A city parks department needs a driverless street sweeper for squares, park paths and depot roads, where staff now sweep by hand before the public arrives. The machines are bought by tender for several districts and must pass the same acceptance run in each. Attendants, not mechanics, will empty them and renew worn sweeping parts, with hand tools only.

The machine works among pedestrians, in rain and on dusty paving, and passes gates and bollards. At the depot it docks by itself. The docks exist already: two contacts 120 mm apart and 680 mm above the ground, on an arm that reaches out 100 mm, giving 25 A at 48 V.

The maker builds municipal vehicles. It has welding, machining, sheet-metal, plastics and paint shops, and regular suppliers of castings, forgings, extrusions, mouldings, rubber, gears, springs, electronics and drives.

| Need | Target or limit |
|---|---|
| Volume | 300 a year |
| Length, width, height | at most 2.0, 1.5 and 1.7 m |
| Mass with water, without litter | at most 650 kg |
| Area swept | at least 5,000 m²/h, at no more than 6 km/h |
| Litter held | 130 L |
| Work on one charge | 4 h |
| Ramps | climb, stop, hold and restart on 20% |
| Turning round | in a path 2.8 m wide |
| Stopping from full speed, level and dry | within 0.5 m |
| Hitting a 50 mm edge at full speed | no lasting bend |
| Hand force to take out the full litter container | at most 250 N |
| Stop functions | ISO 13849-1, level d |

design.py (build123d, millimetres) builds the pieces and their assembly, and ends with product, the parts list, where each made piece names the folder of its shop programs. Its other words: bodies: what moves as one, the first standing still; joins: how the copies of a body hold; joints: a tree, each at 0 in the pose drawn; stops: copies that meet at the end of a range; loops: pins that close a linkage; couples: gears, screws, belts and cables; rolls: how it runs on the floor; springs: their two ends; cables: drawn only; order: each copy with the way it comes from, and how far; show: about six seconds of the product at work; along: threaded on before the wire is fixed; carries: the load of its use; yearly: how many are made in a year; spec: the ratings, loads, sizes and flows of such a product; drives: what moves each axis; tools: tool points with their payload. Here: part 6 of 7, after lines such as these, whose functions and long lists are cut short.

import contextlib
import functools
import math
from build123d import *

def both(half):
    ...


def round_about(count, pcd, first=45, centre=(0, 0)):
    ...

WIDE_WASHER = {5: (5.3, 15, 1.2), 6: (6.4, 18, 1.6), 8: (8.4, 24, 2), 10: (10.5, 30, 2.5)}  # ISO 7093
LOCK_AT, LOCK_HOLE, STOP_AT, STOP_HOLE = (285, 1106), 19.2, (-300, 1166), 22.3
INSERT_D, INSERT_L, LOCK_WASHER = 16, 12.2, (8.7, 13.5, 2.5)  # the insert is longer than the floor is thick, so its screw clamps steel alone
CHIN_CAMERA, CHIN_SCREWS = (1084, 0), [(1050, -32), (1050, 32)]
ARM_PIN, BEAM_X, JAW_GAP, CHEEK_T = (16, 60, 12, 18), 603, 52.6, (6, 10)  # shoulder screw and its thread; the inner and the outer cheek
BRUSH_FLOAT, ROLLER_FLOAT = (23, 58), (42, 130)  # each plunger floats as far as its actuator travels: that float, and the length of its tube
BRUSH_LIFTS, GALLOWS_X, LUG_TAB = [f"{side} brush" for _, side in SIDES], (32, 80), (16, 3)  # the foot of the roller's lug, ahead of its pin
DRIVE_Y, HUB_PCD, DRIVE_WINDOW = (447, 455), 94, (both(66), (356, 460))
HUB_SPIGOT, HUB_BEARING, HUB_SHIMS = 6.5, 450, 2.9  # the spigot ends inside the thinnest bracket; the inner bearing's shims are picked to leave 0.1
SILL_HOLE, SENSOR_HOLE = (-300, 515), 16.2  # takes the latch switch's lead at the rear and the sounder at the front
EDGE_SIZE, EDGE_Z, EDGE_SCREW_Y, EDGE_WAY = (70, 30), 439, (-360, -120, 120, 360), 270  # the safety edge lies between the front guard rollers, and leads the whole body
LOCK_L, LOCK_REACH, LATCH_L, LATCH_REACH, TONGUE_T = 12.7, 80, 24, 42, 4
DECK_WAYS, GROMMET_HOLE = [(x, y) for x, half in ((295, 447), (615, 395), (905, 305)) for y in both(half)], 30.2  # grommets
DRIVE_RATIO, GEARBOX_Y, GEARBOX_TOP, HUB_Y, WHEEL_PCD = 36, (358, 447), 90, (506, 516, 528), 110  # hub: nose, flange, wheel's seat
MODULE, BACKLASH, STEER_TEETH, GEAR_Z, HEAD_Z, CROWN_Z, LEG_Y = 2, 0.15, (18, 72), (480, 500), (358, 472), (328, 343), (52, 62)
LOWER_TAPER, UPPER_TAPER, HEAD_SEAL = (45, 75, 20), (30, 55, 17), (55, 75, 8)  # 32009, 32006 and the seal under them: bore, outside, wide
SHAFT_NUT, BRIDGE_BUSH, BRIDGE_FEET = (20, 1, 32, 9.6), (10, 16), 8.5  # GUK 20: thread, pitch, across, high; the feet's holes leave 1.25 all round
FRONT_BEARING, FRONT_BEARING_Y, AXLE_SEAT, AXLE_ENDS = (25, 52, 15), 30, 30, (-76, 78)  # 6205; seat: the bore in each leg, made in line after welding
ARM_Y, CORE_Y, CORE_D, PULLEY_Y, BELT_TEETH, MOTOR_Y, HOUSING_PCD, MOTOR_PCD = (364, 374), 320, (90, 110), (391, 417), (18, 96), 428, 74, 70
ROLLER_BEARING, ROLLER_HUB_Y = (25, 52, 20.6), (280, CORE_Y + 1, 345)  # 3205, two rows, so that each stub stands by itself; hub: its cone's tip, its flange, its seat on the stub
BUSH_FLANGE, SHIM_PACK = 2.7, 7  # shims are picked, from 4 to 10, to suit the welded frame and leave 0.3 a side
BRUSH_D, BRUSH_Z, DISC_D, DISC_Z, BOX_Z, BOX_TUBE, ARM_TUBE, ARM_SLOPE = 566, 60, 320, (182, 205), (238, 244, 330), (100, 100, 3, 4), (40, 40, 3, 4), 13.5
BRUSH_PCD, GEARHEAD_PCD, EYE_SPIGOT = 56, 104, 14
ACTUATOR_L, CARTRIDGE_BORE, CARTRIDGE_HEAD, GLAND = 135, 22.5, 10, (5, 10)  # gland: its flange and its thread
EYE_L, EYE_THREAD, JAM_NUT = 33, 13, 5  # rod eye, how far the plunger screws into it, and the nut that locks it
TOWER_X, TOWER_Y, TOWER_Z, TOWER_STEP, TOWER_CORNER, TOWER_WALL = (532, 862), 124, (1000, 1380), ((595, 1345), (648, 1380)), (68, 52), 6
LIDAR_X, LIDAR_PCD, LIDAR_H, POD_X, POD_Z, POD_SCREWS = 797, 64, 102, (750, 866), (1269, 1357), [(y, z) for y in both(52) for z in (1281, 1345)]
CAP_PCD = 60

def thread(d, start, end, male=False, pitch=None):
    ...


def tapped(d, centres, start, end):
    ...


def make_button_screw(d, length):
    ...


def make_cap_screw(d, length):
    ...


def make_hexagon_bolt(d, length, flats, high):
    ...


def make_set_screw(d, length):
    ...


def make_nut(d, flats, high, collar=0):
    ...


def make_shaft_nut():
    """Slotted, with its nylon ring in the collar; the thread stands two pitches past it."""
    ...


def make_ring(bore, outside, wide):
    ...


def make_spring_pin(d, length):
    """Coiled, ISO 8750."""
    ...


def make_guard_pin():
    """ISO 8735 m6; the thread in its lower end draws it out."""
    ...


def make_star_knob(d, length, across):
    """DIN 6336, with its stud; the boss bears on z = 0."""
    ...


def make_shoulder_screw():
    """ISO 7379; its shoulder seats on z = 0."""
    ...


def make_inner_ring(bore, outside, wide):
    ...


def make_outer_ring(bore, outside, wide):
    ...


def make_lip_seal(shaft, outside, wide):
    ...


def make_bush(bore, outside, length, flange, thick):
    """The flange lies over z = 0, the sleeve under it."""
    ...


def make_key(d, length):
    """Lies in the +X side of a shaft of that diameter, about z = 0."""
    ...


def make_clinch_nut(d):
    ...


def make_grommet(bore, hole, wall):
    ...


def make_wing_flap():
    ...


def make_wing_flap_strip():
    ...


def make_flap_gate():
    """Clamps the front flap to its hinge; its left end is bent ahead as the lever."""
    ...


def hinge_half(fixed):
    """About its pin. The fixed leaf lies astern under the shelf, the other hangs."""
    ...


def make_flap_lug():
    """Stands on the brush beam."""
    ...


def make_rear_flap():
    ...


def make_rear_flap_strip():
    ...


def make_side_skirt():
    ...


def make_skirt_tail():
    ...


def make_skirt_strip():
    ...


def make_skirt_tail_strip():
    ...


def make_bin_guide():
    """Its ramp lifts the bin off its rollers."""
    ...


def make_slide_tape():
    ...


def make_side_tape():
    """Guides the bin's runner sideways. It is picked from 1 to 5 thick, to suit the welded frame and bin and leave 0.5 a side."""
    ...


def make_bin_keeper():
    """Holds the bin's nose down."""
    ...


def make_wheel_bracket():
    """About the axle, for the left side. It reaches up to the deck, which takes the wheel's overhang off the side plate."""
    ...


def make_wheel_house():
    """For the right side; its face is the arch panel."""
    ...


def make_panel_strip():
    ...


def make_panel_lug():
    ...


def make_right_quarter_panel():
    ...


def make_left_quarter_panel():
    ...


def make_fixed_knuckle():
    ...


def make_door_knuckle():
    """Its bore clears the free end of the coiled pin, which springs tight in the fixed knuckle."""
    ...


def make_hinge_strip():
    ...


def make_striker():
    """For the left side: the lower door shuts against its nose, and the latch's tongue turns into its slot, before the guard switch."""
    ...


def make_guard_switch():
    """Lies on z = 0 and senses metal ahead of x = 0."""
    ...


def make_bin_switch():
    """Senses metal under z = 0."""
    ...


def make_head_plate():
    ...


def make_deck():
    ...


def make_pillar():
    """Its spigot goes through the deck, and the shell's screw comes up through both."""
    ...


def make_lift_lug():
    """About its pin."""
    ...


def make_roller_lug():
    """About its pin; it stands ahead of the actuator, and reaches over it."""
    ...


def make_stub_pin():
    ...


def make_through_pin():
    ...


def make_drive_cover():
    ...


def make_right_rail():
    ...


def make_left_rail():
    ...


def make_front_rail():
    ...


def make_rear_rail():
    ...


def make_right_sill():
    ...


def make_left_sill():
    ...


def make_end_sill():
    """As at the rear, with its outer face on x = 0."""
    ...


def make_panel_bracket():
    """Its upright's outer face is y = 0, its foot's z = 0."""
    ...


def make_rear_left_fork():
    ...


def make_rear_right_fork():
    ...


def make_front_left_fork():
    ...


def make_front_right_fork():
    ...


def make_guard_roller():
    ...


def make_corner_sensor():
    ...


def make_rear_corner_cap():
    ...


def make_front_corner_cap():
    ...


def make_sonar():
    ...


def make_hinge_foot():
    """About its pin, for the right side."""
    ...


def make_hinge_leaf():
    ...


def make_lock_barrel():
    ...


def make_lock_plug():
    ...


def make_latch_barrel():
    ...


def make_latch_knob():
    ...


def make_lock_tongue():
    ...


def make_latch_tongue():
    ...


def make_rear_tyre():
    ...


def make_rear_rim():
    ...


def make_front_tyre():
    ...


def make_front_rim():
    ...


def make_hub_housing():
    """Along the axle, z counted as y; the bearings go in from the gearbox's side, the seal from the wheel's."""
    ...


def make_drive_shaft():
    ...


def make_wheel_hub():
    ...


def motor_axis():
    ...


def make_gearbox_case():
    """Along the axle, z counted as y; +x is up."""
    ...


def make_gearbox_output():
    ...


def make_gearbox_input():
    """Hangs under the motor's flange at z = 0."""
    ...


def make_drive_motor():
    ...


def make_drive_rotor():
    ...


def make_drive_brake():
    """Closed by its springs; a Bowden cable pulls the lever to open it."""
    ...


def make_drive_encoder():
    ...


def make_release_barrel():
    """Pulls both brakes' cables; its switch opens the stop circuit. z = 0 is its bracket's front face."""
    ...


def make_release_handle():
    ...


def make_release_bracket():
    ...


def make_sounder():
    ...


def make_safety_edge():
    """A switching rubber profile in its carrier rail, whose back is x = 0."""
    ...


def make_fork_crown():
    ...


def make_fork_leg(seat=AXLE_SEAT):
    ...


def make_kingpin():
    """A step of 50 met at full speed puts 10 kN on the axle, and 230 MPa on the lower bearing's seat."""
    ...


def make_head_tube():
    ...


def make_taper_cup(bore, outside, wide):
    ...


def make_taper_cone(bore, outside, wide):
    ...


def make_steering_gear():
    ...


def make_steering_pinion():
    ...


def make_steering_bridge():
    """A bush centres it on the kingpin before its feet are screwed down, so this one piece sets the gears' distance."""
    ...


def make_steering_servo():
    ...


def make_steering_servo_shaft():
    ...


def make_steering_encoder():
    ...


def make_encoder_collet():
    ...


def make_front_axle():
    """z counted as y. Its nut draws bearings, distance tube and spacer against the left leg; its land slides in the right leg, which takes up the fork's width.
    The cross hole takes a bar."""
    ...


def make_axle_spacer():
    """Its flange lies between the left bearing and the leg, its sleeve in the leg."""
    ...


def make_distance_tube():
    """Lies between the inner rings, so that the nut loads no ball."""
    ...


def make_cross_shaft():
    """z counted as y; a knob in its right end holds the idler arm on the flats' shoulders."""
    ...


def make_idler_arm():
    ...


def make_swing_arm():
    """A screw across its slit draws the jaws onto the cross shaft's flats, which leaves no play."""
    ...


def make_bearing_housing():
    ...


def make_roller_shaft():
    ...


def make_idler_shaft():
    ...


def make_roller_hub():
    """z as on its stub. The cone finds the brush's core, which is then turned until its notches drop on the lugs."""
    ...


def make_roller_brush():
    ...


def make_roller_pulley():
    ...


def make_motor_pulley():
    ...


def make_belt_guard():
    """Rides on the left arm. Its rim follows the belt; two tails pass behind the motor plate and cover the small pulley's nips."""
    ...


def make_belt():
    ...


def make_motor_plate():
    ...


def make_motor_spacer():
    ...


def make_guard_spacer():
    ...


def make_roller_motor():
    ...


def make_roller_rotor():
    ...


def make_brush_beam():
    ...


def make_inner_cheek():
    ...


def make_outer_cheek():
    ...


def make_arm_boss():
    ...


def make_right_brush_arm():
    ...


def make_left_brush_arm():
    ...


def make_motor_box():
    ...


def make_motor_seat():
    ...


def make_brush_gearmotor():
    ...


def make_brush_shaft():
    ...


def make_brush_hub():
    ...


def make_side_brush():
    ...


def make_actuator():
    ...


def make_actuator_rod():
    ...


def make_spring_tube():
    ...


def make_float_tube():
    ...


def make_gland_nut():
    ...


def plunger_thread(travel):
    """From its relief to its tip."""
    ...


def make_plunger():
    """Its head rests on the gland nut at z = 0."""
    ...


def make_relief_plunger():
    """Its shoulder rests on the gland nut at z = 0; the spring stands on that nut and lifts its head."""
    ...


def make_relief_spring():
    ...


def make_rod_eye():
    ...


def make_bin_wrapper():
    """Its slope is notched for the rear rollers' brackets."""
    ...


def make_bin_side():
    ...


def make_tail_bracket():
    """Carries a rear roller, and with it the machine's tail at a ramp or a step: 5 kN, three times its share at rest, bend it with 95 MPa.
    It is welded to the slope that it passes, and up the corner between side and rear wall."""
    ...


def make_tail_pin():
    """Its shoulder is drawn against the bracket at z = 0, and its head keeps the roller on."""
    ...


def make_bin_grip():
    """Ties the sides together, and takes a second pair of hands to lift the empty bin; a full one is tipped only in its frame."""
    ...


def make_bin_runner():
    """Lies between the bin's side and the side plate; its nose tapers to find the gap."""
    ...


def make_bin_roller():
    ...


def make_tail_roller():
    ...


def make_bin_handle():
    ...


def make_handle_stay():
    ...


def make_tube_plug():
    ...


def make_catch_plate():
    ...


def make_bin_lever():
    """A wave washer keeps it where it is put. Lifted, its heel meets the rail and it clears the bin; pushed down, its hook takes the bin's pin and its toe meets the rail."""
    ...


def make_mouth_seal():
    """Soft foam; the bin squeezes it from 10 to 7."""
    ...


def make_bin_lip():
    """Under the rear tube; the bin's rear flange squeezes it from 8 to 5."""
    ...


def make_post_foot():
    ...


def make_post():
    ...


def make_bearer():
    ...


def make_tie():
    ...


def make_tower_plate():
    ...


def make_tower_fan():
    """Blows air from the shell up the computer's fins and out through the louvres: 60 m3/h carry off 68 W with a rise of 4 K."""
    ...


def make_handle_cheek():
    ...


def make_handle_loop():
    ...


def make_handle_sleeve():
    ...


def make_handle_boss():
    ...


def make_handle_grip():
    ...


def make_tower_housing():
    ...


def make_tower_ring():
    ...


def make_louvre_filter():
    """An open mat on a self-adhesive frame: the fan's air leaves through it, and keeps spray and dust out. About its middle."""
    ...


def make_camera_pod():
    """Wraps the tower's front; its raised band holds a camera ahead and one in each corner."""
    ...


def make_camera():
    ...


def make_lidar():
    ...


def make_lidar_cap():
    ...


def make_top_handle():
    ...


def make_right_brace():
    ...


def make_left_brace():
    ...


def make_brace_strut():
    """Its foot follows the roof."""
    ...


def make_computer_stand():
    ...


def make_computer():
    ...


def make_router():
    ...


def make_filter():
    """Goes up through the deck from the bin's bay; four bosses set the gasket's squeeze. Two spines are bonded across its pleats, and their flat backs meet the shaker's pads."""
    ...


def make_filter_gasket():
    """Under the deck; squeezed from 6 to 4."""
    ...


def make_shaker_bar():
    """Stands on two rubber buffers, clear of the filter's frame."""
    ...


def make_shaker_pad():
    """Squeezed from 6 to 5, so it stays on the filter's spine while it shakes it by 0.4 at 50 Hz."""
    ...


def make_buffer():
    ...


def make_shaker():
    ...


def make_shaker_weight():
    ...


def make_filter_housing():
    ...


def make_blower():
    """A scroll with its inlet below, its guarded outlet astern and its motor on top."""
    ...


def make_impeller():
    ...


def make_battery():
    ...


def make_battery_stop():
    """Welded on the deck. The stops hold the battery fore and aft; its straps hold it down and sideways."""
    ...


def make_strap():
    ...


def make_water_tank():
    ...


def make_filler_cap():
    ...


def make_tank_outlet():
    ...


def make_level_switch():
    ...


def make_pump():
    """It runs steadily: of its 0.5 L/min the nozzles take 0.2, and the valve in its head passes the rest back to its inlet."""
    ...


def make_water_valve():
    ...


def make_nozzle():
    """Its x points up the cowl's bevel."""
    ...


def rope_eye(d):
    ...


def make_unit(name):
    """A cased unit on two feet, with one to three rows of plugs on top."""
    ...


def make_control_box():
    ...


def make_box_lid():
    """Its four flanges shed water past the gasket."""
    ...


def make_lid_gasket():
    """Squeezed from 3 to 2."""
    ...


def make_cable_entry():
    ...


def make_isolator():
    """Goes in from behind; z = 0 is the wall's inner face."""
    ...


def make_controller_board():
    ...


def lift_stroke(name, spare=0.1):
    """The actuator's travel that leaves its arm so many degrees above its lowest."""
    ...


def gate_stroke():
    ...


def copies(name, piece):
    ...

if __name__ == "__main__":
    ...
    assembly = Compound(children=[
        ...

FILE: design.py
        *copies("Flap gate", make_flap_gate()),  # Flap gate
        *copies("Flap lug", make_flap_lug()),  # Flap lug
        *copies("Gate hinge", hinge_half(True)),  # Gate hinge
        *copies("Gate leaf", hinge_half(False)),  # Gate leaf
        *copies("Wing flap", make_wing_flap()),  # Wing flap
        *copies("Wing flap strip", make_wing_flap_strip()),  # Wing flap strip
        *copies("Rear flap", make_rear_flap()),  # Rear flap
        *copies("Rear flap strip", make_rear_flap_strip()),  # Rear flap strip
        *copies("Side skirt", make_side_skirt()),  # Side skirt
        *copies("Skirt strip", make_skirt_strip()),  # Skirt strip
        *copies("Skirt tail", make_skirt_tail()),  # Skirt tail
        *copies("Skirt tail strip", make_skirt_tail_strip()),  # Skirt tail strip
        *copies("Bin guide", make_bin_guide()),  # Bin guide
        *copies("Slide tape", make_slide_tape()),  # Slide tape
        *copies("Side tape", make_side_tape()),  # Side tape
        *copies("Bin keeper", make_bin_keeper()),  # Bin keeper
        *copies("Wheel bracket", make_wheel_bracket()),  # Wheel bracket
        *copies("Wheel house", make_wheel_house()),  # Wheel house
        *copies("Panel strip", make_panel_strip()),  # Panel strip
        *copies("Panel lug", make_panel_lug()),  # Panel lug
        *copies("Right quarter panel", make_right_quarter_panel()),  # Right quarter panel
        *copies("Left quarter panel", make_left_quarter_panel()),  # Left quarter panel
        *copies("Fixed knuckle", make_fixed_knuckle()),  # Fixed knuckle
        *copies("Door knuckle", make_door_knuckle()),  # Door knuckle
        *copies("Hinge strip", make_hinge_strip()),  # Hinge strip
        *copies("Striker", make_striker()),  # Striker
        *copies("Guard switch", make_guard_switch()),  # Guard switch
        *copies("Bin switch", make_bin_switch()),  # Bin switch
        *copies("Head plate", make_head_plate()),  # Head plate
        *copies("Deck", make_deck()),  # Deck
        *copies("Pillar", make_pillar()),  # Pillar
        *copies("Battery stop", make_battery_stop()),  # Battery stop
        *copies("Lift lug", make_lift_lug()),  # Lift lug
        *copies("Roller lug", make_roller_lug()),  # Roller lug
        *copies("Stub pin", make_stub_pin()),  # Stub pin
        *copies("Through pin", make_through_pin()),  # Through pin
        *copies("Drive cover", make_drive_cover()),  # Drive cover
        *copies("Right rail", make_right_rail()),  # Right rail
        *copies("Left rail", make_left_rail()),  # Left rail
        *copies("Front rail", make_front_rail()),  # Front rail
        *copies("Rear rail", make_rear_rail()),  # Rear rail
        *copies("Right sill", make_right_sill()),  # Right sill
        *copies("Left sill", make_left_sill()),  # Left sill
        *copies("End sill", make_end_sill()),  # End sill
        *copies("Panel bracket", make_panel_bracket()),  # Panel bracket
        *copies("Rear left fork", make_rear_left_fork()),  # Rear left fork
        *copies("Rear right fork", make_rear_right_fork()),  # Rear right fork
        *copies("Front left fork", make_front_left_fork()),  # Front left fork
        *copies("Front right fork", make_front_right_fork()),  # Front right fork
        *copies("Guard roller", make_guard_roller()),  # Guard roller
        *copies("Corner sensor", make_corner_sensor()),  # Corner sensor
        *copies("Rear corner cap", make_rear_corner_cap()),  # Rear corner cap
        *copies("Front corner cap", make_front_corner_cap()),  # Front corner cap
        *copies("Sonar", make_sonar()),  # Sonar
        *copies("Sounder", make_sounder()),  # Sounder
        *copies("Safety edge", make_safety_edge()),  # Safety edge
        *copies("Hinge foot", make_hinge_foot()),  # Hinge foot
        *copies("Hinge leaf", make_hinge_leaf()),  # Hinge leaf
        *copies("Lock barrel", make_lock_barrel()),  # Lock barrel
        *copies("Lock plug", make_lock_plug()),  # Lock plug
        *copies("Latch barrel", make_latch_barrel()),  # Latch barrel
        *copies("Latch knob", make_latch_knob()),  # Latch knob
        *copies("Lock tongue", make_lock_tongue()),  # Lock tongue
        *copies("Latch tongue", make_latch_tongue()),  # Latch tongue
        *copies("Rear tyre", make_rear_tyre()),  # Rear tyre
        *copies("Rear rim", make_rear_rim()),  # Rear rim
        *copies("Front tyre", make_front_tyre()),  # Front tyre
        *copies("Front rim", make_front_rim()),  # Front rim
        *copies("Hub housing", make_hub_housing()),  # Hub housing
        *copies("Drive shaft", make_drive_shaft()),  # Drive shaft
        *copies("Wheel hub", make_wheel_hub()),  # Wheel hub
        *copies("Gearbox case", make_gearbox_case()),  # Gearbox case
        *copies("Gearbox output", make_gearbox_output()),  # Gearbox output
        *copies("Gearbox input", make_gearbox_input()),  # Gearbox input
        *copies("Drive motor", make_drive_motor()),  # Drive motor
        *copies("Drive rotor", make_drive_rotor()),  # Drive rotor
        *copies("Drive brake", make_drive_brake()),  # Drive brake
        *copies("Drive encoder", make_drive_encoder()),  # Drive encoder
        *copies("Release barrel", make_release_barrel()),  # Release barrel
        *copies("Release handle", make_release_handle()),  # Release handle
        *copies("Release bracket", make_release_bracket()),  # Release bracket
        *copies("Fork crown", make_fork_crown()),  # Fork crown
        *copies("Fork leg", make_fork_leg()),  # Fork leg
        *copies("Kingpin", make_kingpin()),  # Kingpin
        *copies("Head tube", make_head_tube()),  # Head tube

        *copies("Taper cup", make_taper_cup(*UPPER_TAPER)),  # Taper cup
        *copies("Taper cone", make_taper_cone(*UPPER_TAPER)),  # Taper cone
        *copies("Lower taper cup", make_taper_cup(*LOWER_TAPER)),  # Lower taper cup
        *copies("Lower taper cone", make_taper_cone(*LOWER_TAPER)),  # Lower taper cone
        *copies("Steering gear", make_steering_gear()),  # Steering gear
        *copies("Steering pinion", make_steering_pinion()),  # Steering pinion
        *copies("Steering bridge", make_steering_bridge()),  # Steering bridge
        *copies("Steering servo", make_steering_servo()),  # Steering servo
        *copies("Steering servo shaft", make_steering_servo_shaft()),  # Steering servo shaft
        *copies("Steering encoder", make_steering_encoder()),  # Steering encoder
        *copies("Encoder collet", make_encoder_collet()),  # Encoder collet
        *copies("Front axle", make_front_axle()),  # Front axle
        *copies("Axle spacer", make_axle_spacer()),  # Axle spacer
        *copies("Distance tube", make_distance_tube()),  # Distance tube
        *copies("Cross shaft", make_cross_shaft()),  # Cross shaft
        *copies("Swing arm", make_swing_arm()),  # Swing arm
        *copies("Idler arm", make_idler_arm()),  # Idler arm
        *copies("Idler knob", make_star_knob(8, 20, 40)),  # Idler knob
        *copies("Bearing housing", make_bearing_housing()),  # Bearing housing
        *copies("Roller shaft", make_roller_shaft()),  # Roller shaft
        *copies("Idler shaft", make_idler_shaft()),  # Idler shaft
        *copies("Roller hub", make_roller_hub()),  # Roller hub
        *copies("Roller brush", make_roller_brush()),  # Roller brush
        *copies("Roller pulley", make_roller_pulley()),  # Roller pulley
        *copies("Motor pulley", make_motor_pulley()),  # Motor pulley
        *copies("Belt guard", make_belt_guard()),  # Belt guard
        *copies("Belt", make_belt()),  # Belt
        *copies("Motor plate", make_motor_plate()),  # Motor plate
        *copies("Motor spacer", make_motor_spacer()),  # Motor spacer
        *copies("Guard spacer", make_guard_spacer()),  # Guard spacer
        *copies("Roller motor", make_roller_motor()),  # Roller motor
        *copies("Roller rotor", make_roller_rotor()),  # Roller rotor
        *copies("Arm pin", make_shoulder_screw()),  # Arm pin
        *copies("Arm boss", make_arm_boss()),  # Arm boss
        *copies("Brush beam", make_brush_beam()),  # Brush beam
        *copies("Inner cheek", make_inner_cheek()),  # Inner cheek
        *copies("Outer cheek", make_outer_cheek()),  # Outer cheek
        *copies("Right brush arm", make_right_brush_arm()),  # Right brush arm
        *copies("Left brush arm", make_left_brush_arm()),  # Left brush arm
        *copies("Motor box", make_motor_box()),  # Motor box
        *copies("Motor seat", make_motor_seat()),  # Motor seat
        *copies("Brush gearmotor", make_brush_gearmotor()),  # Brush gearmotor
        *copies("Brush shaft", make_brush_shaft()),  # Brush shaft
        *copies("Brush hub", make_brush_hub()),  # Brush hub
        *copies("Side brush", make_side_brush()),  # Side brush
        *copies("Actuator", make_actuator()),  # Actuator
        *copies("Actuator rod", make_actuator_rod()),  # Actuator rod
        *copies("Flap actuator", make_actuator()),  # Flap actuator
        *copies("Flap actuator rod", make_actuator_rod()),  # Flap actuator rod
        *copies("Spring tube", make_spring_tube()),  # Spring tube
        *copies("Float tube", make_float_tube()),  # Float tube
        *copies("Gland nut", make_gland_nut()),  # Gland nut
        *copies("Plunger", make_plunger()),  # Plunger
        *copies("Relief plunger", make_relief_plunger()),  # Relief plunger
        *copies("Relief spring", make_relief_spring()),  # Relief spring
        *copies("Rod eye", make_rod_eye()),  # Rod eye
        *copies("Jam nut", make_nut(10, 16, JAM_NUT)),  # Jam nut
        *copies("Bin wrapper", make_bin_wrapper()),  # Bin wrapper
        *copies("Bin side", make_bin_side()),  # Bin side
        *copies("Bin grip", make_bin_grip()),  # Bin grip
        *copies("Bin runner", make_bin_runner()),  # Bin runner
        *copies("Bin roller", make_bin_roller()),  # Bin roller
        *copies("Tail bracket", make_tail_bracket()),  # Tail bracket
        *copies("Tail pin", make_tail_pin()),  # Tail pin
        *copies("Tail roller", make_tail_roller()),  # Tail roller
        *copies("Bin handle", make_bin_handle()),  # Bin handle
        *copies("Handle stay", make_handle_stay()),  # Handle stay
        *copies("Tube plug", make_tube_plug()),  # Tube plug
        *copies("Catch plate", make_catch_plate()),  # Catch plate
        *copies("Bin lever", make_bin_lever()),  # Bin lever
        *copies("Wave washer", make_ring(10.5, 20, 0.5)),  # Wave washer
        *copies("Lever shim", make_ring(10.2, 20, 0.5)),  # Lever shim
        *copies("Mouth seal", make_mouth_seal()),  # Mouth seal
        *copies("Bin lip", make_bin_lip()),  # Bin lip
        *copies("Post foot", make_post_foot()),  # Post foot
        *copies("Post", make_post()),  # Post
        *copies("Bearer", make_bearer()),  # Bearer
        *copies("Tie", make_tie()),  # Tie
        *copies("Tower plate", make_tower_plate()),  # Tower plate
        *copies("Handle cheek", make_handle_cheek()),  # Handle cheek
        *copies("Handle loop", make_handle_loop()),  # Handle loop
        *copies("Handle sleeve", make_handle_sleeve()),  # Handle sleeve
        *copies("Handle boss", make_handle_boss()),  # Handle boss
        *copies("Handle grip", make_handle_grip()),  # Handle grip
        *copies("Tower housing", make_tower_housing()),  # Tower housing
        *copies("Tower ring", make_tower_ring()),  # Tower ring
        *copies("Louvre filter", make_louvre_filter()),  # Louvre filter
        *copies("Tower fan", make_tower_fan()),  # Tower fan
        *copies("Camera pod", make_camera_pod()),  # Camera pod
        *copies("Camera", make_camera()),  # Camera
        *copies("Lidar", make_lidar()),  # Lidar
        *copies("Lidar cap", make_lidar_cap()),  # Lidar cap
        *copies("Top handle", make_top_handle()),  # Top handle
        *copies("Right brace", make_right_brace()),  # Right brace
        *copies("Left brace", make_left_brace()),  # Left brace
        *copies("Brace strut", make_brace_strut()),  # Brace strut
        *copies("Computer stand", make_computer_stand()),  # Computer stand
        *copies("Computer", make_computer()),  # Computer
        *copies("Router", make_router()),  # Router
        *copies("Filter", make_filter()),  # Filter
        *copies("Filter gasket", make_filter_gasket()),  # Filter gasket
        *copies("Shaker bar", make_shaker_bar()),  # Shaker bar
        *copies("Shaker pad", make_shaker_pad()),  # Shaker pad
        *copies("Buffer", make_buffer()),  # Buffer
        *copies("Shaker", make_shaker()),  # Shaker
        *copies("Shaker weight", make_shaker_weight()),  # Shaker weight
        *copies("Filter housing", make_filter_housing()),  # Filter housing
        *copies("Blower", make_blower()),  # Blower
        *copies("Impeller", make_impeller()),  # Impeller
        *copies("Battery", make_battery()),  # Battery
        *copies("Strap", make_strap()),  # Strap
        *copies("Water tank", make_water_tank()),  # Water tank
        *copies("Filler cap", make_filler_cap()),  # Filler cap
        *copies("Tank outlet", make_tank_outlet()),  # Tank outlet
        *copies("Level switch", make_level_switch()),  # Level switch
        *copies("Pump", make_pump()),  # Pump
        *copies("Water valve", make_water_valve()),  # Water valve
        *copies("Nozzle", make_nozzle()),  # Nozzle
        *copies("Door rope eye", rope_eye(6)),  # Door rope eye
        *copies("Frame rope eye", rope_eye(8)),  # Frame rope eye
        *copies("Control box", make_control_box()),  # Control box
        *copies("Box lid", make_box_lid()),  # Box lid
        *copies("Lid gasket", make_lid_gasket()),  # Lid gasket
        *copies("Cable entry", make_cable_entry()),  # Cable entry
        *copies("Isolator", make_isolator()),  # Isolator
        *copies("Controller board", make_controller_board()),  # Controller board
        *copies("Traction driver", make_unit("Traction driver")),  # Traction driver
        *copies("Roller driver", make_unit("Roller driver")),  # Roller driver
        *copies("Steering driver", make_unit("Steering driver")),  # Steering driver
        *copies("Brush driver", make_unit("Brush driver")),  # Brush driver
        *copies("Converter 24 V", make_unit("Converter 24 V")),  # Converter 24 V
        *copies("Converter 12 V", make_unit("Converter 12 V")),  # Converter 12 V
        *copies("Safety relay", make_unit("Safety relay")),  # Safety relay
        *copies("Contactor", make_unit("Contactor")),  # Contactor
        *copies("Charge diode", make_unit("Charge diode")),  # Charge diode
        *copies("Main fuse", make_unit("Main fuse")),  # Main fuse
        *copies("Distribution block", make_unit("Distribution block")),  # Distribution block
        *copies("End washer", make_ring(5.5, 18, 2)),  # End washer
        *copies("Wide washer M5", make_ring(*WIDE_WASHER[5])),  # Wide washer M5
        *copies("Wide washer M6", make_ring(*WIDE_WASHER[6])),  # Wide washer M6
        *copies("Wide washer M8", make_ring(*WIDE_WASHER[8])),  # Wide washer M8
        *copies("Wide washer M10", make_ring(*WIDE_WASHER[10])),  # Wide washer M10
        *copies("Washer M20", make_ring(21, 37, 3)),  # Washer M20
        *copies("Shaft nut", make_shaft_nut()),  # Shaft nut
        *copies("Washer M4", make_ring(4.3, 9, 0.8)),  # Washer M4
        *copies("Lock washer", make_ring(*LOCK_WASHER)),  # Lock washer
        *copies("Lock nut M4", make_nut(4, 7, 3.2, 1.8)),  # Lock nut M4
        *copies("Lock nut M5", make_nut(5, 8, 4.7, 1.5)),  # Lock nut M5
        *copies("Lock nut M8", make_nut(8, 13, 6.8, 2.4)),  # Lock nut M8
        *copies("Barrel nut", make_nut(19, 22, 4)),  # Barrel nut
        *copies("Nozzle nut", make_nut(10, 14, 4)),  # Nozzle nut
        *copies("Panel nut", make_nut(22, 26, 5)),  # Panel nut
        *copies("Switch nut", make_nut(12, 17, 4)),  # Switch nut
        *copies("Wheel bolt", make_hexagon_bolt(12, 20, 18, 7.5)),  # Wheel bolt
        *copies("Collet screw", make_set_screw(4, 5)),  # Collet screw
        *copies("Clinch nut M4", make_clinch_nut(4)),  # Clinch nut M4
        *copies("Clinch nut M5", make_clinch_nut(5)),  # Clinch nut M5
        *copies("Clinch nut M6", make_clinch_nut(6)),  # Clinch nut M6
        *copies("Standoff", make_ring(3, 4.2, 14)),  # Standoff
        *copies("Guard pin", make_guard_pin()),  # Guard pin
        *copies("Hinge pin", make_spring_pin(6, 55)),  # Hinge pin
        *copies("Drive lug", make_spring_pin(8, 20)),  # Drive lug
        *copies("Wheel bearing inner", make_inner_ring(30, 62, 16)),  # Wheel bearing inner
        *copies("Wheel bearing outer", make_outer_ring(30, 62, 16)),  # Wheel bearing outer
        *copies("Bearing inner", make_inner_ring(*FRONT_BEARING)),  # Bearing inner
        *copies("Bearing outer", make_outer_ring(*FRONT_BEARING)),  # Bearing outer
        *copies("Roller bearing inner", make_inner_ring(*ROLLER_BEARING)),  # Roller bearing inner
        *copies("Roller bearing outer", make_outer_ring(*ROLLER_BEARING)),  # Roller bearing outer
        *copies("Lip seal", make_lip_seal(40, 55, 7)),  # Lip seal
        *copies("Head seal", make_lip_seal(*HEAD_SEAL)),  # Head seal
        *copies("Shaft bush", make_bush(20.06, 24, 6, 30, 2.7)),  # Shaft bush
        *copies("Shim pack", make_ring(20.1, 28, SHIM_PACK)),  # Shim pack
        *copies("Hub shims", make_ring(50, 61.9, HUB_SHIMS)),  # Hub shims
        *copies("Arm bush", make_bush(16, 20, 14, 24, 2)),  # Arm bush
        *copies("Bridge bush", make_bush(BRIDGE_BUSH[0] + 0.03, BRIDGE_BUSH[1] + 0.05, 4, 22, 2)),  # Bridge bush
        *copies("Key 8x56", make_key(30, 56)),  # Key 8x56
        *copies("Key 8x40", make_key(25, 40)),  # Key 8x40
        *copies("Key 8x28", make_key(30, 28)),  # Key 8x28
        *copies("Key 8x20", make_key(25, 20)),  # Key 8x20
        *copies("Key 8x22", make_key(30, 22)),  # Key 8x22
        *copies("Key 6x20", make_key(20, 20)),  # Key 6x20
        *copies("Key 5x18", make_key(14, 18)),  # Key 5x18
        *copies("Deck grommet", make_grommet(24, GROMMET_HOLE, 6)),  # Deck grommet
        *copies("Tower grommet", make_grommet(8, 12.2, TOWER_WALL)),  # Tower grommet
        *copies("Sill grommet", make_grommet(12, SENSOR_HOLE, 2)),  # Sill grommet
        *copies("Lead grommet", make_grommet(4.5, STOP_HOLE, 2)),  # Lead grommet
        *copies("Cover grommet", make_grommet(24, GROMMET_HOLE, 3)),  # Cover grommet
        *copies("Cap screw M6x16", make_cap_screw(6, 16)),  # Cap screw M6x16
        *copies("Cap screw M10x30", make_cap_screw(10, 30)),  # Cap screw M10x30
        *copies("Button screw M6x10", make_button_screw(6, 10)),  # Button screw M6x10
        *copies("Cap screw M10x25", make_cap_screw(10, 25)),  # Cap screw M10x25
        *copies("Button screw M5x12", make_button_screw(5, 12)),  # Button screw M5x12
        *copies("Button screw M4x6", make_button_screw(4, 6)),  # Button screw M4x6
        *copies("Button screw M6x8", make_button_screw(6, 8)),  # Button screw M6x8
        *copies("Button screw M8x16", make_button_screw(8, 16)),  # Button screw M8x16
        *copies("Button screw M10x20", make_button_screw(10, 20)),  # Button screw M10x20
        *copies("Button screw M6x16", make_button_screw(6, 16)),  # Button screw M6x16
        *copies("Cap screw M6x80", make_cap_screw(6, 80)),  # Cap screw M6x80
        *copies("Button screw M5x10", make_button_screw(5, 10)),  # Button screw M5x10
        *copies("Button screw M5x20", make_button_screw(5, 20)),  # Button screw M5x20
        *copies("Button screw M6x14", make_button_screw(6, 14)),  # Button screw M6x14
        *copies("Button screw M6x12", make_button_screw(6, 12)),  # Button screw M6x12
        *copies("Cap screw M6x12", make_cap_screw(6, 12)),  # Cap screw M6x12
        *copies("Button screw M3x6", make_button_screw(3, 6)),  # Button screw M3x6
        *copies("Button screw M4x10", make_button_screw(4, 10)),  # Button screw M4x10
        *copies("Cap screw M8x60", make_cap_screw(8, 60)),  # Cap screw M8x60
        *copies("Button screw M5x8", make_button_screw(5, 8)),  # Button screw M5x8
        *copies("Cap screw M4x12", make_cap_screw(4, 12)),  # Cap screw M4x12
        *copies("Cap screw M4x16", make_cap_screw(4, 16)),  # Cap screw M4x16
        *copies("Cap screw M8x50", make_cap_screw(8, 50)),  # Cap screw M8x50
        *copies("Button screw M3x8", make_button_screw(3, 8)),  # Button screw M3x8
        *copies("Button screw M6x20", make_button_screw(6, 20)),  # Button screw M6x20
        *copies("Button screw M6x40", make_button_screw(6, 40)),  # Button screw M6x40
        *copies("Cap screw M4x10", make_cap_screw(4, 10)),  # Cap screw M4x10
        *copies("Cap screw M8x16", make_cap_screw(8, 16)),  # Cap screw M8x16
        *copies("Cap screw M8x100", make_cap_screw(8, 100)),  # Cap screw M8x100
        *copies("Cap screw M5x55", make_cap_screw(5, 55)),  # Cap screw M5x55
        *copies("Cap screw M5x35", make_cap_screw(5, 35)),  # Cap screw M5x35
        *copies("Cap screw M4x30", make_cap_screw(4, 30)),  # Cap screw M4x30
        *copies("Button screw M4x20", make_button_screw(4, 20)),  # Button screw M4x20
        *copies("Button screw M3x12", make_button_screw(3, 12)),  # Button screw M3x12
    ])

GREY, DARK, FRAME, BRONZE, GOLD = "#7d7b81 paint", "#414045 paint", "#67666b paint", "#a08e81 paint", "#c9a37e paint"
# No linkage takes the whole stroke, so each actuator's outer limit switch is set on the bench before it is fitted
LIFT_ACTUATOR = f"linear actuator 24 V 750 N, stroke 60, 10 mm/s, self-locking, with feedback and adjustable limit switches, set to {lift_stroke('roller')} at the roller and {lift_stroke(BRUSH_LIFTS[0])} at the side brushes"
FLAP_ACTUATOR = f"linear actuator 24 V 150 N, stroke 60, 50 mm/s, sealed, with adjustable limit switches, set to {gate_stroke()}"
product = {
    "name": "Autonomous outdoor street sweeper",
    "yearly": 300,
    "pieces": {
        "Right shell": {"folder": "right_shell", "material": "ABS", "finish": GREY},
        "Left shell": {"folder": "left_shell", "material": "ABS", "finish": GREY},
        "Right vent grille": {"folder": "right_vent_grille", "material": "ABS", "finish": DARK},
        "Left vent grille": {"folder": "left_vent_grille", "material": "ABS", "finish": DARK},
        "Right door": {"folder": "right_door", "material": "ABS", "finish": GREY},
        "Left door": {"folder": "left_door", "material": "ABS", "finish": GREY},
        "Roof": {"folder": "roof", "material": "ABS", "finish": GREY},
        "Tail": {"folder": "tail", "material": "ABS", "finish": GREY},
        "Nose": {"folder": "nose", "material": "ABS", "finish": GREY},
        "Tail strip": {"folder": "tail_strip", "material": "ABS", "finish": "#2b2b2e plastic"},
        "Nose strip": {"folder": "nose_strip", "material": "ABS", "finish": "#2b2b2e plastic"},
        "Roof bow": {"folder": "roof_bow", "material": "ABS", "finish": "#2b2b2e plastic"},
        "Antenna": {"bought": "combined antenna for multi-band GNSS and LTE, 90 across, self-adhesive, with ground plane and two coaxial leads", "finish": "#1e1e21 plastic", "grams": 190},
        "Right door seal": {"bought": "self-adhesive lip seal 26 x 5, rubber EPDM, 1.9 m, right", "finish": "black rubber", "material": "rubber EPDM", "grams": 230},
        "Left door seal": {"bought": "self-adhesive lip seal 26 x 5, rubber EPDM, 1.9 m, left", "finish": "black rubber", "material": "rubber EPDM", "grams": 230},
        "Right handle seal": {"bought": "polyurethane sealant, black, 6 ml, right", "finish": "black rubber", "material": "rubber", "grams": 7},
        "Left handle seal": {"bought": "polyurethane sealant, black, 6 ml, left", "finish": "black rubber", "material": "rubber", "grams": 7},
        "Tower seal": {"bought": "wedge seal 6 x 8, sponge rubber EPDM, 1 m", "finish": "#303030 foam", "material": "foam", "grams": 15},
        "Rear floor": {"folder": "rear_floor", "material": "ABS", "finish": GREY},
        "Front floor": {"folder": "front_floor", "material": "ABS", "finish": GREY},
        "Floor insert": {"bought": "flanged bonding insert M8, 16 x 12.2, flange 26, stainless", "finish": "stainless steel", "grams": 22, "threads": tapped(8, [(0, 0)], 0, INSERT_L + 2)},
        "Right lower door": {"folder": "right_lower_door", "material": "ABS", "finish": GREY},
        "Left lower door": {"folder": "left_lower_door", "material": "ABS", "finish": GREY},
        "Front cowl": {"folder": "front_cowl", "material": "ABS", "finish": GREY},
        "Door bar": {"folder": "door_bar", "material": "aluminium 6061-T6", "finish": GOLD},
        "Side lamp": {"bought": "LED strip lamp 24 V 3 W, 376 x 19", "finish": "white plastic", "grams": 70},
        "Right tail lamp": {"bought": "LED strip lamp 24 V 2 W, 195 x 24, right", "finish": "white plastic", "grams": 45},
        "Left tail lamp": {"bought": "LED strip lamp 24 V 2 W, 195 x 24, left", "finish": "white plastic", "grams": 45},
        "Head lamp": {"bought": "LED strip lamp 24 V 12 W, 624 x 24", "finish": "white plastic", "grams": 170},
        "Touch screen": {"bought": "touch screen 10 inch 12 V 6 W, sealed", "finish": "#15161a plastic", "grams": 650},
        "Console": {"folder": "console", "material": "ABS", "finish": DARK},
        "Key switch": {"bought": "key switch 16 mm, 24 V 2 A, sealed", "finish": "chrome", "grams": 30},
        "Reset button": {"bought": "push button 16 mm, 24 V 2 A, sealed", "finish": "chrome", "grams": 15},
        "Charge bezel": {"folder": "charge_bezel", "material": "ABS", "finish": GREY},
        "Charging contact": {"bought": "docking contact 60 V 50 A", "finish": "copper", "grams": 90},
        "Stop button": {"bought": "emergency stop button 22 mm, two break contacts 24 V 3 A", "finish": "#d0202a plastic", "grams": 60, "threads": [thread(22, (0, 0, 0), (0, 0, -14), True, 1)]},
        "Chin camera": {"bought": "depth camera 12 V 4 W, sealed", "finish": "#1e1e21 plastic", "grams": 180, "threads": tapped(5, [(x - CHIN_CAMERA[0], y) for x, y in CHIN_SCREWS], 0, -11)},
        "Side tube": {"folder": "side_tube", "material": "mild steel S235", "finish": FRAME},
        "Cross tube": {"folder": "cross_tube", "material": "mild steel S235", "finish": FRAME},
        "End tube": {"folder": "end_tube", "material": "mild steel S235", "finish": FRAME},
        "Sleeve": {"folder": "sleeve", "material": "mild steel S235", "finish": FRAME},
        "Right side plate": {"folder": "right_side_plate", "material": "mild steel S235", "finish": FRAME},
        "Left side plate": {"folder": "left_side_plate", "material": "mild steel S235", "finish": FRAME},
        "Hatch": {"folder": "hatch", "material": "mild steel S235", "finish": FRAME},
        "Hatch rim": {"folder": "hatch_rim", "material": "mild steel S235", "finish": FRAME},
        "Hatch knob": {"bought": "star knob DIN 6336 32, stainless stud M6 x 8 with a locking patch", "finish": "#1e1e21 plastic", "grams": 14, "threads": [thread(6, (0, 0, 0), (0, 0, -8), True)]},
        "Bulkhead": {"folder": "bulkhead", "material": "mild steel S235", "finish": FRAME},
        "Hood": {"folder": "hood", "material": "mild steel S235", "finish": FRAME},
        "Chamber back": {"folder": "chamber_back", "material": "mild steel S235", "finish": FRAME},
        "Flap rail": {"folder": "flap_rail", "material": "mild steel S235", "finish": FRAME},
        "Flap shelf": {"folder": "flap_shelf", "material": "mild steel S235", "finish": FRAME},
        "Front flap": {"folder": "front_flap", "material": "rubber EPDM", "finish": "black rubber"},
        "Flap gate": {"folder": "flap_gate", "material": "mild steel S235", "finish": FRAME},
        "Flap lug": {"folder": "flap_lug", "material": "mild steel S235", "finish": FRAME},
        "Gate hinge": {"bought": "continuous hinge 170 x 40 x 2, pin 4, stainless", "finish": "stainless steel", "grams": 90},
        "Gate leaf": {"bought": "continuous hinge 170 x 40 x 2, pin 4, stainless", "finish": "stainless steel", "grams": 65},
        "Wing flap": {"folder": "wing_flap", "material": "rubber EPDM", "finish": "black rubber"},
        "Wing flap strip": {"folder": "wing_flap_strip", "material": "mild steel S235", "finish": "zinc steel"},
        "Rear flap": {"folder": "rear_flap", "material": "rubber EPDM", "finish": "black rubber"},
        "Rear flap strip": {"folder": "rear_flap_strip", "material": "mild steel S235", "finish": "zinc steel"},
        "Side skirt": {"folder": "side_skirt", "material": "rubber EPDM", "finish": "black rubber"},
        "Skirt strip": {"folder": "skirt_strip", "material": "mild steel S235", "finish": DARK},
        "Skirt tail": {"folder": "skirt_tail", "material": "rubber EPDM", "finish": "black rubber"},
        "Skirt tail strip": {"folder": "skirt_tail_strip", "material": "mild steel S235", "finish": DARK},
        "Bin guide": {"folder": "bin_guide", "material": "mild steel S235", "finish": FRAME},
        "Slide tape": {"bought": "self-adhesive slide tape, UHMW polyethylene, 19 x 1", "finish": "#e6e6df plastic", "grams": 11},
        "Side tape": {"bought": "self-adhesive wear strip, UHMW polyethylene, 8 x 2.5", "finish": "#e6e6df plastic", "grams": 10},
        "Bin keeper": {"folder": "bin_keeper", "material": "mild steel S235", "finish": FRAME},
        "Wheel bracket": {"folder": "wheel_bracket", "material": "mild steel S235", "finish": FRAME},
        "Wheel house": {"folder": "wheel_house", "material": "mild steel S235", "finish": GREY},
        "Panel strip": {"folder": "panel_strip", "material": "mild steel S235", "finish": FRAME},
        "Panel lug": {"folder": "panel_lug", "material": "mild steel S235", "finish": FRAME},
        "Right quarter panel": {"folder": "right_quarter_panel", "material": "mild steel S235", "finish": GREY},
        "Left quarter panel": {"folder": "left_quarter_panel", "material": "mild steel S235", "finish": GREY},
        "Fixed knuckle": {"folder": "fixed_knuckle", "material": "mild steel S235", "finish": GREY},
        "Door knuckle": {"folder": "door_knuckle", "material": "mild steel S235", "finish": GREY},
        "Hinge strip": {"folder": "hinge_strip", "material": "mild steel S235", "finish": GREY},
        "Striker": {"folder": "striker", "material": "mild steel S235", "finish": FRAME},
        "Guard switch": {"bought": "inductive safety switch 24 V 0.5 W, 40 x 26 x 12, range 4 on all metals, two channels, for wiring in series, sealed", "finish": "#e5c020 plastic", "grams": 30},
        "Bin switch": {"bought": "inductive safety switch M12 x 1, 24 V 0.5 W, range 4 on all metals, two channels, for wiring in series, sealed", "finish": "stainless steel", "grams": 30, "threads": [thread(12, (0, 0, 0), (0, 0, 45), True, 1)]},
        "Head plate": {"folder": "head_plate", "material": "mild steel S235", "finish": FRAME},
        "Deck": {"folder": "deck", "material": "mild steel S235", "finish": FRAME},
        "Pillar": {"folder": "pillar", "material": "mild steel S235", "finish": FRAME},
        "Battery stop": {"folder": "battery_stop", "material": "mild steel S235", "finish": FRAME},
        "Lift lug": {"folder": "lift_lug", "material": "mild steel S235", "finish": FRAME},
        "Roller lug": {"folder": "roller_lug", "material": "mild steel S235", "finish": FRAME},
        "Stub pin": {"folder": "stub_pin", "material": "stainless steel 304", "finish": "stainless steel"},
        "Through pin": {"folder": "through_pin", "material": "stainless steel 304", "finish": "stainless steel"},
        "Drive cover": {"folder": "drive_cover", "material": "mild steel S235", "finish": FRAME},
        "Right rail": {"folder": "right_rail", "material": "mild steel S235", "finish": BRONZE},
        "Left rail": {"folder": "left_rail", "material": "mild steel S235", "finish": BRONZE},
        "Front rail": {"folder": "front_rail", "material": "mild steel S235", "finish": BRONZE},
        "Rear rail": {"folder": "rear_rail", "material": "mild steel S235", "finish": BRONZE},
        "Right sill": {"folder": "right_sill", "material": "mild steel S235", "finish": GREY},
        "Left sill": {"folder": "left_sill", "material": "mild steel S235", "finish": GREY},
        "End sill": {"folder": "end_sill", "material": "mild steel S235", "finish": GREY},
        "Panel bracket": {"folder": "panel_bracket", "material": "mild steel S235", "finish": FRAME},
        "Rear left fork": {"folder": "rear_left_fork", "material": "aluminium 6061-T6", "finish": BRONZE},
        "Rear right fork": {"folder": "rear_right_fork", "material": "aluminium 6061-T6", "finish": BRONZE},
        "Front left fork": {"folder": "front_left_fork", "material": "aluminium 6061-T6", "finish": BRONZE},
        "Front right fork": {"folder": "front_right_fork", "material": "aluminium 6061-T6", "finish": BRONZE},
        "Guard roller": {"folder": "guard_roller", "material": "acetal (POM)", "finish": "#77757c plastic"},
        "Corner sensor": {"bought": "2D laser scanner 12 V 3 W, sealed, with Ethernet and a two-channel protective-field output", "finish": "#1e1e21 plastic", "grams": 260, "threads": tapped(4, [(0, y) for y in both(20)], 0, 9)},
        "Rear corner cap": {"folder": "rear_corner_cap", "material": "ABS", "finish": GREY},
        "Front corner cap": {"folder": "front_corner_cap", "material": "ABS", "finish": GREY},
        "Sonar": {"bought": "ultrasonic sensor 24 V 0.5 W, 18 mm, flanged", "finish": "#1e1e21 plastic", "grams": 40, "threads": tapped(3, [(x, 0) for x in both(31)], 0, -6)},
        "Sounder": {"bought": "panel sounder 22 mm, 24 V 1 W, 90 dB, sealed", "finish": "#1e1e21 plastic", "grams": 25, "threads": [thread(22, (0, 0, 0), (0, 0, -12), True, 1)]},
        "Safety edge": {"bought": "safety edge 70 x 30 x 876 in its aluminium carrier, two-wire 8k2, 24 V", "finish": "black rubber", "grams": 1200, "threads": [thread(5, (0, y, 0), (9, y, 0)) for y in EDGE_SCREW_Y]},
        "Hinge foot": {"bought": "concealed hinge with stops, 70 degrees", "finish": "zinc steel", "grams": 110},
        "Hinge leaf": {"bought": "concealed hinge with stops, 70 degrees", "finish": "zinc steel", "grams": 120},
        "Lock barrel": {"bought": "quarter-turn key lock M19 with stops and detent", "finish": "chrome", "grams": 35, "threads": [thread(19, (0, 0, 0), (0, 0, -LOCK_L), True, 1)]},
        "Lock plug": {"bought": "quarter-turn key lock M19 with stops and detent", "finish": "chrome", "grams": 20, "threads": tapped(5, [(0, 0)], -LOCK_L - 0.8 - TONGUE_T, 7 - LOCK_L)},
        "Latch barrel": {"bought": "quarter-turn knob latch M19 with stops and detent", "finish": "#1e1e21 plastic", "grams": 35, "threads": [thread(19, (0, 0, 0), (0, 0, -LATCH_L), True, 1)]},
        "Latch knob": {"bought": "quarter-turn knob latch M19 with stops and detent", "finish": "#1e1e21 plastic", "grams": 30, "threads": tapped(5, [(0, 0)], -LATCH_L - 0.8 - TONGUE_T, 7 - LATCH_L)},
        "Lock tongue": {"folder": "lock_tongue", "material": "stainless steel 304", "finish": "stainless steel"},
        "Latch tongue": {"folder": "latch_tongue", "material": "stainless steel 304", "finish": "stainless steel"},
        "Rear tyre": {"bought": "solid rubber wheel 320 x 90, six holes on 110", "finish": "black rubber", "material": "rubber", "grams": 4600},
        "Rear rim": {"bought": "solid rubber wheel 320 x 90, six holes on 110", "finish": "#1e1e21 plastic", "grams": 5800},
        "Front tyre": {"bought": "solid rubber wheel 320 x 90, seats for two 6205", "finish": "black rubber", "material": "rubber", "grams": 4600},
        "Front rim": {"bought": "solid rubber wheel 320 x 90, seats for two 6205", "finish": "#1e1e21 plastic", "grams": 6200},
        "Hub housing": {"folder": "hub_housing", "material": "steel C45", "finish": "zinc steel"},
        "Drive shaft": {"folder": "drive_shaft", "material": "steel C45", "finish": "stainless steel", "threads": [thread(20, (0, 0, 541), (0, 0, 555), True, SHAFT_NUT[1])]},
        "Wheel hub": {"folder": "wheel_hub", "material": "steel C45", "finish": "blackened steel"},
        "Gearbox case": {"bought": "hypoid gearbox 36:1, hollow shaft 30, 220 N m", "finish": "#9a9ca0 paint", "grams": 4300, "threads": tapped(10, round_about(4, HUB_PCD), GEARBOX_Y[1], GEARBOX_Y[1] - 14) + [thread(6, (GEARBOX_TOP, u, motor_axis() + v), (GEARBOX_TOP - 12, u, motor_axis() + v)) for u, v in round_about(4, 90)]},
        "Gearbox output": {"bought": "hypoid gearbox 36:1, hollow shaft 30, 220 N m", "finish": "stainless steel", "grams": 1500},
        "Gearbox input": {"bought": "hypoid gearbox 36:1, hollow shaft 30, 220 N m", "finish": "stainless steel", "grams": 300},
        "Drive motor": {"bought": "servo motor 48 V 1000 W 3000 rpm, 80 flange, with encoder and 6 N m brake with cable release", "finish": "#1e1e21 plastic", "grams": 2600},
        "Drive rotor": {"bought": "servo motor 48 V 1000 W 3000 rpm, 80 flange, with encoder and 6 N m brake with cable release", "finish": "stainless steel", "grams": 800},
        "Drive brake": {"bought": "servo motor 48 V 1000 W 3000 rpm, 80 flange, with encoder and 6 N m brake with cable release", "finish": "stainless steel", "grams": 750},
        "Drive encoder": {"bought": "servo motor 48 V 1000 W 3000 rpm, 80 flange, with encoder and 6 N m brake with cable release", "finish": "#1e1e21 plastic", "grams": 150},
        "Release barrel": {"bought": "locking T-handle control M22 for two Bowden cables, stroke 25, with two break contacts 24 V 1 A", "finish": "zinc steel", "grams": 120, "threads": [thread(22, (0, 0, 0), (0, 0, -12), True, 1)]},
        "Release handle": {"bought": "locking T-handle control M22 for two Bowden cables, stroke 25, with two break contacts 24 V 1 A", "finish": "#1e1e21 plastic", "grams": 50},
        "Release bracket": {"folder": "release_bracket", "material": "mild steel S235", "finish": FRAME},
        "Fork crown": {"folder": "fork_crown", "material": "structural steel S355", "finish": DARK},
        "Fork leg": {"folder": "fork_leg", "material": "structural steel S355", "finish": DARK},
        "Kingpin": {"folder": "kingpin", "material": "structural steel S355", "finish": "stainless steel", "threads": [thread(20, (0, 0, GEAR_Z[1] + 2), (0, 0, 515), True, SHAFT_NUT[1])]},
        "Head tube": {"folder": "head_tube", "material": "steel C45", "finish": "zinc steel"},
        "Taper cup": {"bought": "tapered roller bearing 32006, 30 x 55 x 17", "finish": "stainless steel", "grams": 60},
        "Taper cone": {"bought": "tapered roller bearing 32006, 30 x 55 x 17", "finish": "stainless steel", "grams": 110},
        "Lower taper cup": {"bought": "tapered roller bearing 32009, 45 x 75 x 20", "finish": "stainless steel", "grams": 120},
        "Lower taper cone": {"bought": "tapered roller bearing 32009, 45 x 75 x 20", "finish": "stainless steel", "grams": 220},
        "Steering gear": {"folder": "steering_gear", "material": "steel C45", "finish": "blackened steel"},
        "Steering pinion": {"folder": "steering_pinion", "material": "steel C45", "finish": "blackened steel"},
        "Steering bridge": {"folder": "steering_bridge", "material": "mild steel S235", "finish": FRAME},
        "Steering servo": {"bought": "servo gearmotor 48 V 200 W 3000 rpm, planetary gearbox 50:1, with encoder", "finish": "#1e1e21 plastic", "grams": 2300, "threads": tapped(5, round_about(4, 52), 0, 10)},
        "Steering servo shaft": {"bought": "servo gearmotor 48 V 200 W 3000 rpm, planetary gearbox 50:1, with encoder", "finish": "stainless steel", "grams": 280, "threads": tapped(5, [(0, 0)], -43.5, -31.5)},
        "Steering encoder": {"bought": "absolute encoder 24 V 0.5 W, CAN, hollow shaft 10", "finish": "#1e1e21 plastic", "grams": 170},
        "Encoder collet": {"bought": "absolute encoder 24 V 0.5 W, CAN, hollow shaft 10", "finish": "stainless steel", "grams": 30, "threads": [thread(4, (0, -9, 37), (0, -5, 37))]},
        "Front axle": {"folder": "front_axle", "material": "steel C45", "finish": "stainless steel", "threads": [thread(20, (0, 0, LEG_Y[1] + 2), (0, 0, AXLE_ENDS[1]), True, SHAFT_NUT[1])]},
        "Axle spacer": {"folder": "axle_spacer", "material": "free-cutting steel 11SMnPb30", "finish": "zinc steel"},
        "Distance tube": {"folder": "distance_tube", "material": "free-cutting steel 11SMnPb30", "finish": "zinc steel"},
        "Cross shaft": {"folder": "cross_shaft", "material": "steel C45", "finish": "stainless steel"},
        "Swing arm": {"folder": "swing_arm", "material": "mild steel S235", "finish": FRAME},
        "Idler arm": {"folder": "idler_arm", "material": "mild steel S235", "finish": FRAME},
        "Idler knob": {"bought": "star knob DIN 6336 40, stainless stud M8 x 20 with a locking patch", "finish": "#1e1e21 plastic", "grams": 30, "threads": [thread(8, (0, 0, 0), (0, 0, -20), True)]},
        "Bearing housing": {"folder": "bearing_housing", "material": "aluminium 6061-T6", "finish": "aluminium"},
        "Roller shaft": {"folder": "roller_shaft", "material": "steel C45", "finish": "stainless steel"},
        "Idler shaft": {"folder": "idler_shaft", "material": "steel C45", "finish": "stainless steel"},
        "Roller hub": {"folder": "roller_hub", "material": "aluminium 6061-T6", "finish": "aluminium"},
        "Roller brush": {"bought": "roller brush 300 x 640, ten rows, core 90 with two drive notches", "finish": "#4b494e plastic", "material": "PP", "grams": 4200},
        "Roller pulley": {"bought": "timing pulley HTD 5M, 96 teeth, for a belt of 25, bore 25", "finish": "aluminium", "grams": 750},
        "Motor pulley": {"bought": "timing pulley HTD 5M, 18 teeth, for a belt of 25, bore 14", "finish": "stainless steel", "grams": 80},
        "Belt guard": {"folder": "belt_guard", "material": "mild steel S235", "finish": FRAME},
        "Belt": {"bought": "timing belt HTD 650-5M-25", "finish": "black rubber", "material": "rubber", "grams": 60},
        "Motor plate": {"folder": "motor_plate", "material": "mild steel S235", "finish": FRAME},
        "Motor spacer": {"folder": "motor_spacer", "material": "free-cutting steel 11SMnPb30", "finish": "zinc steel"},
        "Guard spacer": {"folder": "guard_spacer", "material": "free-cutting steel 11SMnPb30", "finish": "zinc steel"},
        "Roller motor": {"bought": "brushless motor 48 V 800 W 3000 rpm with Hall sensors, 110 frame", "finish": "#1e1e21 plastic", "grams": 3900, "threads": tapped(6, round_about(4, MOTOR_PCD, 0), 0, 12)},
        "Roller rotor": {"bought": "brushless motor 48 V 800 W 3000 rpm with Hall sensors, 110 frame", "finish": "stainless steel", "grams": 1400, "threads": tapped(5, [(0, 0)], -37, -25)},
        "Arm pin": {"bought": "shoulder screw ISO 7379 16 x 60, M12, class 12.9", "finish": "blackened steel", "grams": 145, "threads": [thread(ARM_PIN[2], (0, 0, 0), (0, 0, -ARM_PIN[3]), True)]},
        "Arm boss": {"folder": "arm_boss", "material": "mild steel S235", "finish": DARK},
        "Brush beam": {"folder": "brush_beam", "material": "mild steel S235", "finish": FRAME},
        "Inner cheek": {"folder": "inner_cheek", "material": "mild steel S235", "finish": FRAME},
        "Outer cheek": {"folder": "outer_cheek", "material": "mild steel S235", "finish": FRAME},
        "Right brush arm": {"folder": "right_brush_arm", "material": "mild steel S235", "finish": DARK},
        "Left brush arm": {"folder": "left_brush_arm", "material": "mild steel S235", "finish": DARK},
        "Motor box": {"folder": "motor_box", "material": "mild steel S235", "finish": DARK},
        "Motor seat": {"folder": "motor_seat", "material": "mild steel S235", "finish": DARK},
        "Brush gearmotor": {"bought": "brushless motor 48 V 90 W with gearbox 30:1, with Hall sensors and lip seal", "finish": "#1e1e21 plastic", "grams": 3000, "threads": tapped(6, round_about(4, GEARHEAD_PCD), 0, 14)},
        "Brush shaft": {"bought": "brushless motor 48 V 90 W with gearbox 30:1, with Hall sensors and lip seal", "finish": "stainless steel", "grams": 480, "threads": tapped(8, [(0, 0)], -38.5, -20)},
        "Brush hub": {"folder": "brush_hub", "material": "aluminium 6061-T6", "finish": "aluminium"},
        "Side brush": {"bought": "disc brush 566, polypropylene tufts, four M6 inserts on 56", "finish": "#4b494e plastic", "material": "PP", "grams": 1900, "threads": tapped(6, round_about(4, BRUSH_PCD), DISC_Z[1], DISC_Z[1] - 12)},
        "Actuator": {"bought": LIFT_ACTUATOR, "finish": "#9a9ca0 paint", "grams": 720},

        "Actuator rod": {"bought": LIFT_ACTUATOR, "finish": "stainless steel", "grams": 130, "threads": [thread(10, (0, 0, -ACTUATOR_L), (0, 0, -ACTUATOR_L - 9), True)]},
        "Flap actuator": {"bought": FLAP_ACTUATOR, "finish": "#9a9ca0 paint", "grams": 680},
        "Flap actuator rod": {"bought": FLAP_ACTUATOR, "finish": "stainless steel", "grams": 130, "threads": [thread(10, (0, 0, -ACTUATOR_L), (0, 0, -ACTUATOR_L - 9), True)]},
        "Spring tube": {"folder": "spring_tube", "material": "free-cutting steel 11SMnPb30", "finish": "zinc steel", "threads": [thread(24, (0, 0, -ROLLER_FLOAT[1]), (0, 0, GLAND[1] + 1 - ROLLER_FLOAT[1]), False, 1.5)]},
        "Float tube": {"folder": "float_tube", "material": "free-cutting steel 11SMnPb30", "finish": "zinc steel", "threads": [thread(24, (0, 0, -BRUSH_FLOAT[1]), (0, 0, GLAND[1] + 1 - BRUSH_FLOAT[1]), False, 1.5)]},
        "Gland nut": {"folder": "gland_nut", "material": "brass C360", "finish": "brass", "threads": [thread(24, (0, 0, 3), (0, 0, 10), True, 1.5)]},
        "Plunger": {"folder": "plunger", "material": "stainless steel 303", "finish": "stainless steel", "threads": [thread(10, *[(0, 0, z) for z in plunger_thread(BRUSH_FLOAT[0])], True)]},
        "Relief plunger": {"folder": "relief_plunger", "material": "stainless steel 303", "finish": "stainless steel", "threads": [thread(10, *[(0, 0, z) for z in plunger_thread(ROLLER_FLOAT[0])], True)]},
        "Relief spring": {"folder": "relief_spring", "material": "stainless steel 304", "finish": "stainless steel"},
        "Rod eye": {"bought": "rod eye M10 female, bore 10, 16 wide", "finish": "zinc steel", "grams": 45, "threads": tapped(10, [(0, 0)], EYE_L, 17)},
        "Jam nut": {"bought": "ISO4035 M10"},
        "Bin wrapper": {"folder": "bin_wrapper", "material": "stainless steel 304", "finish": DARK},
        "Bin side": {"folder": "bin_side", "material": "stainless steel 304", "finish": DARK},
        "Bin grip": {"folder": "bin_grip", "material": "stainless steel 304", "finish": DARK},
        "Bin runner": {"folder": "bin_runner", "material": "stainless steel 304", "finish": "stainless steel"},
        "Bin roller": {"folder": "bin_roller", "material": "acetal (POM)", "finish": "#2b2b2e plastic"},
        "Tail bracket": {"folder": "tail_bracket", "material": "stainless steel 304", "finish": DARK},
        "Tail pin": {"folder": "tail_pin", "material": "stainless steel 303", "finish": "stainless steel"},
        "Tail roller": {"folder": "tail_roller", "material": "acetal (POM)", "finish": "#2b2b2e plastic"},
        "Bin handle": {"folder": "bin_handle", "material": "stainless steel 304", "finish": DARK},
        "Handle stay": {"folder": "handle_stay", "material": "stainless steel 304", "finish": DARK},
        "Tube plug": {"bought": "rubber plug for tube 25 x 2", "finish": "black rubber", "material": "rubber", "grams": 3},
        "Catch plate": {"folder": "catch_plate", "material": "stainless steel 304", "finish": DARK},
        "Bin lever": {"folder": "bin_lever", "material": "aluminium 6061-T6", "finish": DARK},
        "Wave washer": {"bought": "DIN137 M10"},
        "Lever shim": {"bought": "shim washer 10.2 x 20 x 0.5, stainless", "finish": "stainless steel", "grams": 1},
        "Mouth seal": {"folder": "mouth_seal", "material": "foam", "finish": "#303030 foam"},
        "Bin lip": {"folder": "bin_lip", "material": "foam", "finish": "#303030 foam"},
        "Post foot": {"folder": "post_foot", "material": "mild steel S235", "finish": FRAME},
        "Post": {"folder": "post", "material": "mild steel S235", "finish": FRAME},
        "Bearer": {"folder": "bearer", "material": "mild steel S235", "finish": FRAME},
        "Tie": {"folder": "tie", "material": "mild steel S235", "finish": FRAME},
        "Tower plate": {"folder": "tower_plate", "material": "mild steel S235", "finish": FRAME},
        "Handle cheek": {"folder": "handle_cheek", "material": "mild steel S235", "finish": FRAME},
        "Handle loop": {"folder": "handle_loop", "material": "mild steel S235", "finish": "#232326 paint"},
        "Handle sleeve": {"folder": "handle_sleeve", "material": "mild steel S235", "finish": "#232326 paint"},
        "Handle boss": {"folder": "handle_boss", "material": "mild steel S235", "finish": "#232326 paint"},
        "Handle grip": {"folder": "handle_grip", "material": "aluminium 6061-T6", "finish": GOLD},
        "Tower housing": {"folder": "tower_housing", "material": "aluminium A356", "finish": GREY},
        "Tower ring": {"folder": "tower_ring", "material": "aluminium 6061-T6", "finish": GREY},
        "Louvre filter": {"bought": "filter mat G2, open and water-repellent, on a self-adhesive frame 124 x 138", "finish": "#303030 foam", "grams": 20},
        "Tower fan": {"bought": "axial fan 92 x 25, 12 V 3 W, 90 m3/h, IP55, with finger guard", "finish": "#1e1e21 plastic", "grams": 100},
        "Camera pod": {"folder": "camera_pod", "material": "PA12", "finish": GREY},
        "Camera": {"bought": "camera module 12 V 1.5 W, 26 x 26, sealed", "finish": "#15161a plastic", "grams": 25},
        "Lidar": {"bought": "3D lidar, 32 lines, 12 V 10 W", "finish": "#15161a plastic", "grams": 900, "threads": tapped(5, round_about(4, LIDAR_PCD), 0, 10) + tapped(4, round_about(3, CAP_PCD, 0), LIDAR_H, LIDAR_H - 8)},
        "Lidar cap": {"folder": "lidar_cap", "material": "aluminium 6061-T6", "finish": "aluminium"},
        "Top handle": {"folder": "top_handle", "material": "aluminium 6061-T6", "finish": GOLD},
        "Right brace": {"folder": "right_brace", "material": "aluminium 6061-T6", "finish": BRONZE},
        "Left brace": {"folder": "left_brace", "material": "aluminium 6061-T6", "finish": BRONZE},
        "Brace strut": {"folder": "brace_strut", "material": "aluminium 6061-T6", "finish": BRONZE},
        "Computer stand": {"folder": "computer_stand", "material": "aluminium 5052-H32", "finish": "aluminium"},
        "Computer": {"bought": "navigation computer with inertial unit, 12 V 60 W, fanless", "finish": "#9a9ca0 paint", "grams": 2100, "threads": tapped(4, [(x, y) for x in both(55) for y in both(60)], 0, 8)},
        "Router": {"bought": "mobile router with Ethernet switch and RTK receiver, 12 V 8 W", "finish": "#1e1e21 plastic", "grams": 450, "threads": tapped(4, [(x, 0) for x in both(40)], 0, 8)},
        "Filter": {"bought": "pleated panel filter 282 x 422 x 90 on a steel flange, with two bonded shaker spines", "finish": "#e8e2cc plastic", "grams": 2400},
        "Filter gasket": {"folder": "filter_gasket", "material": "foam", "finish": "#303030 foam"},
        "Shaker bar": {"folder": "shaker_bar", "material": "mild steel S235", "finish": FRAME},
        "Shaker pad": {"bought": "self-adhesive rubber bumper 20 x 6, 60 Shore A", "finish": "black rubber", "material": "rubber", "grams": 2},
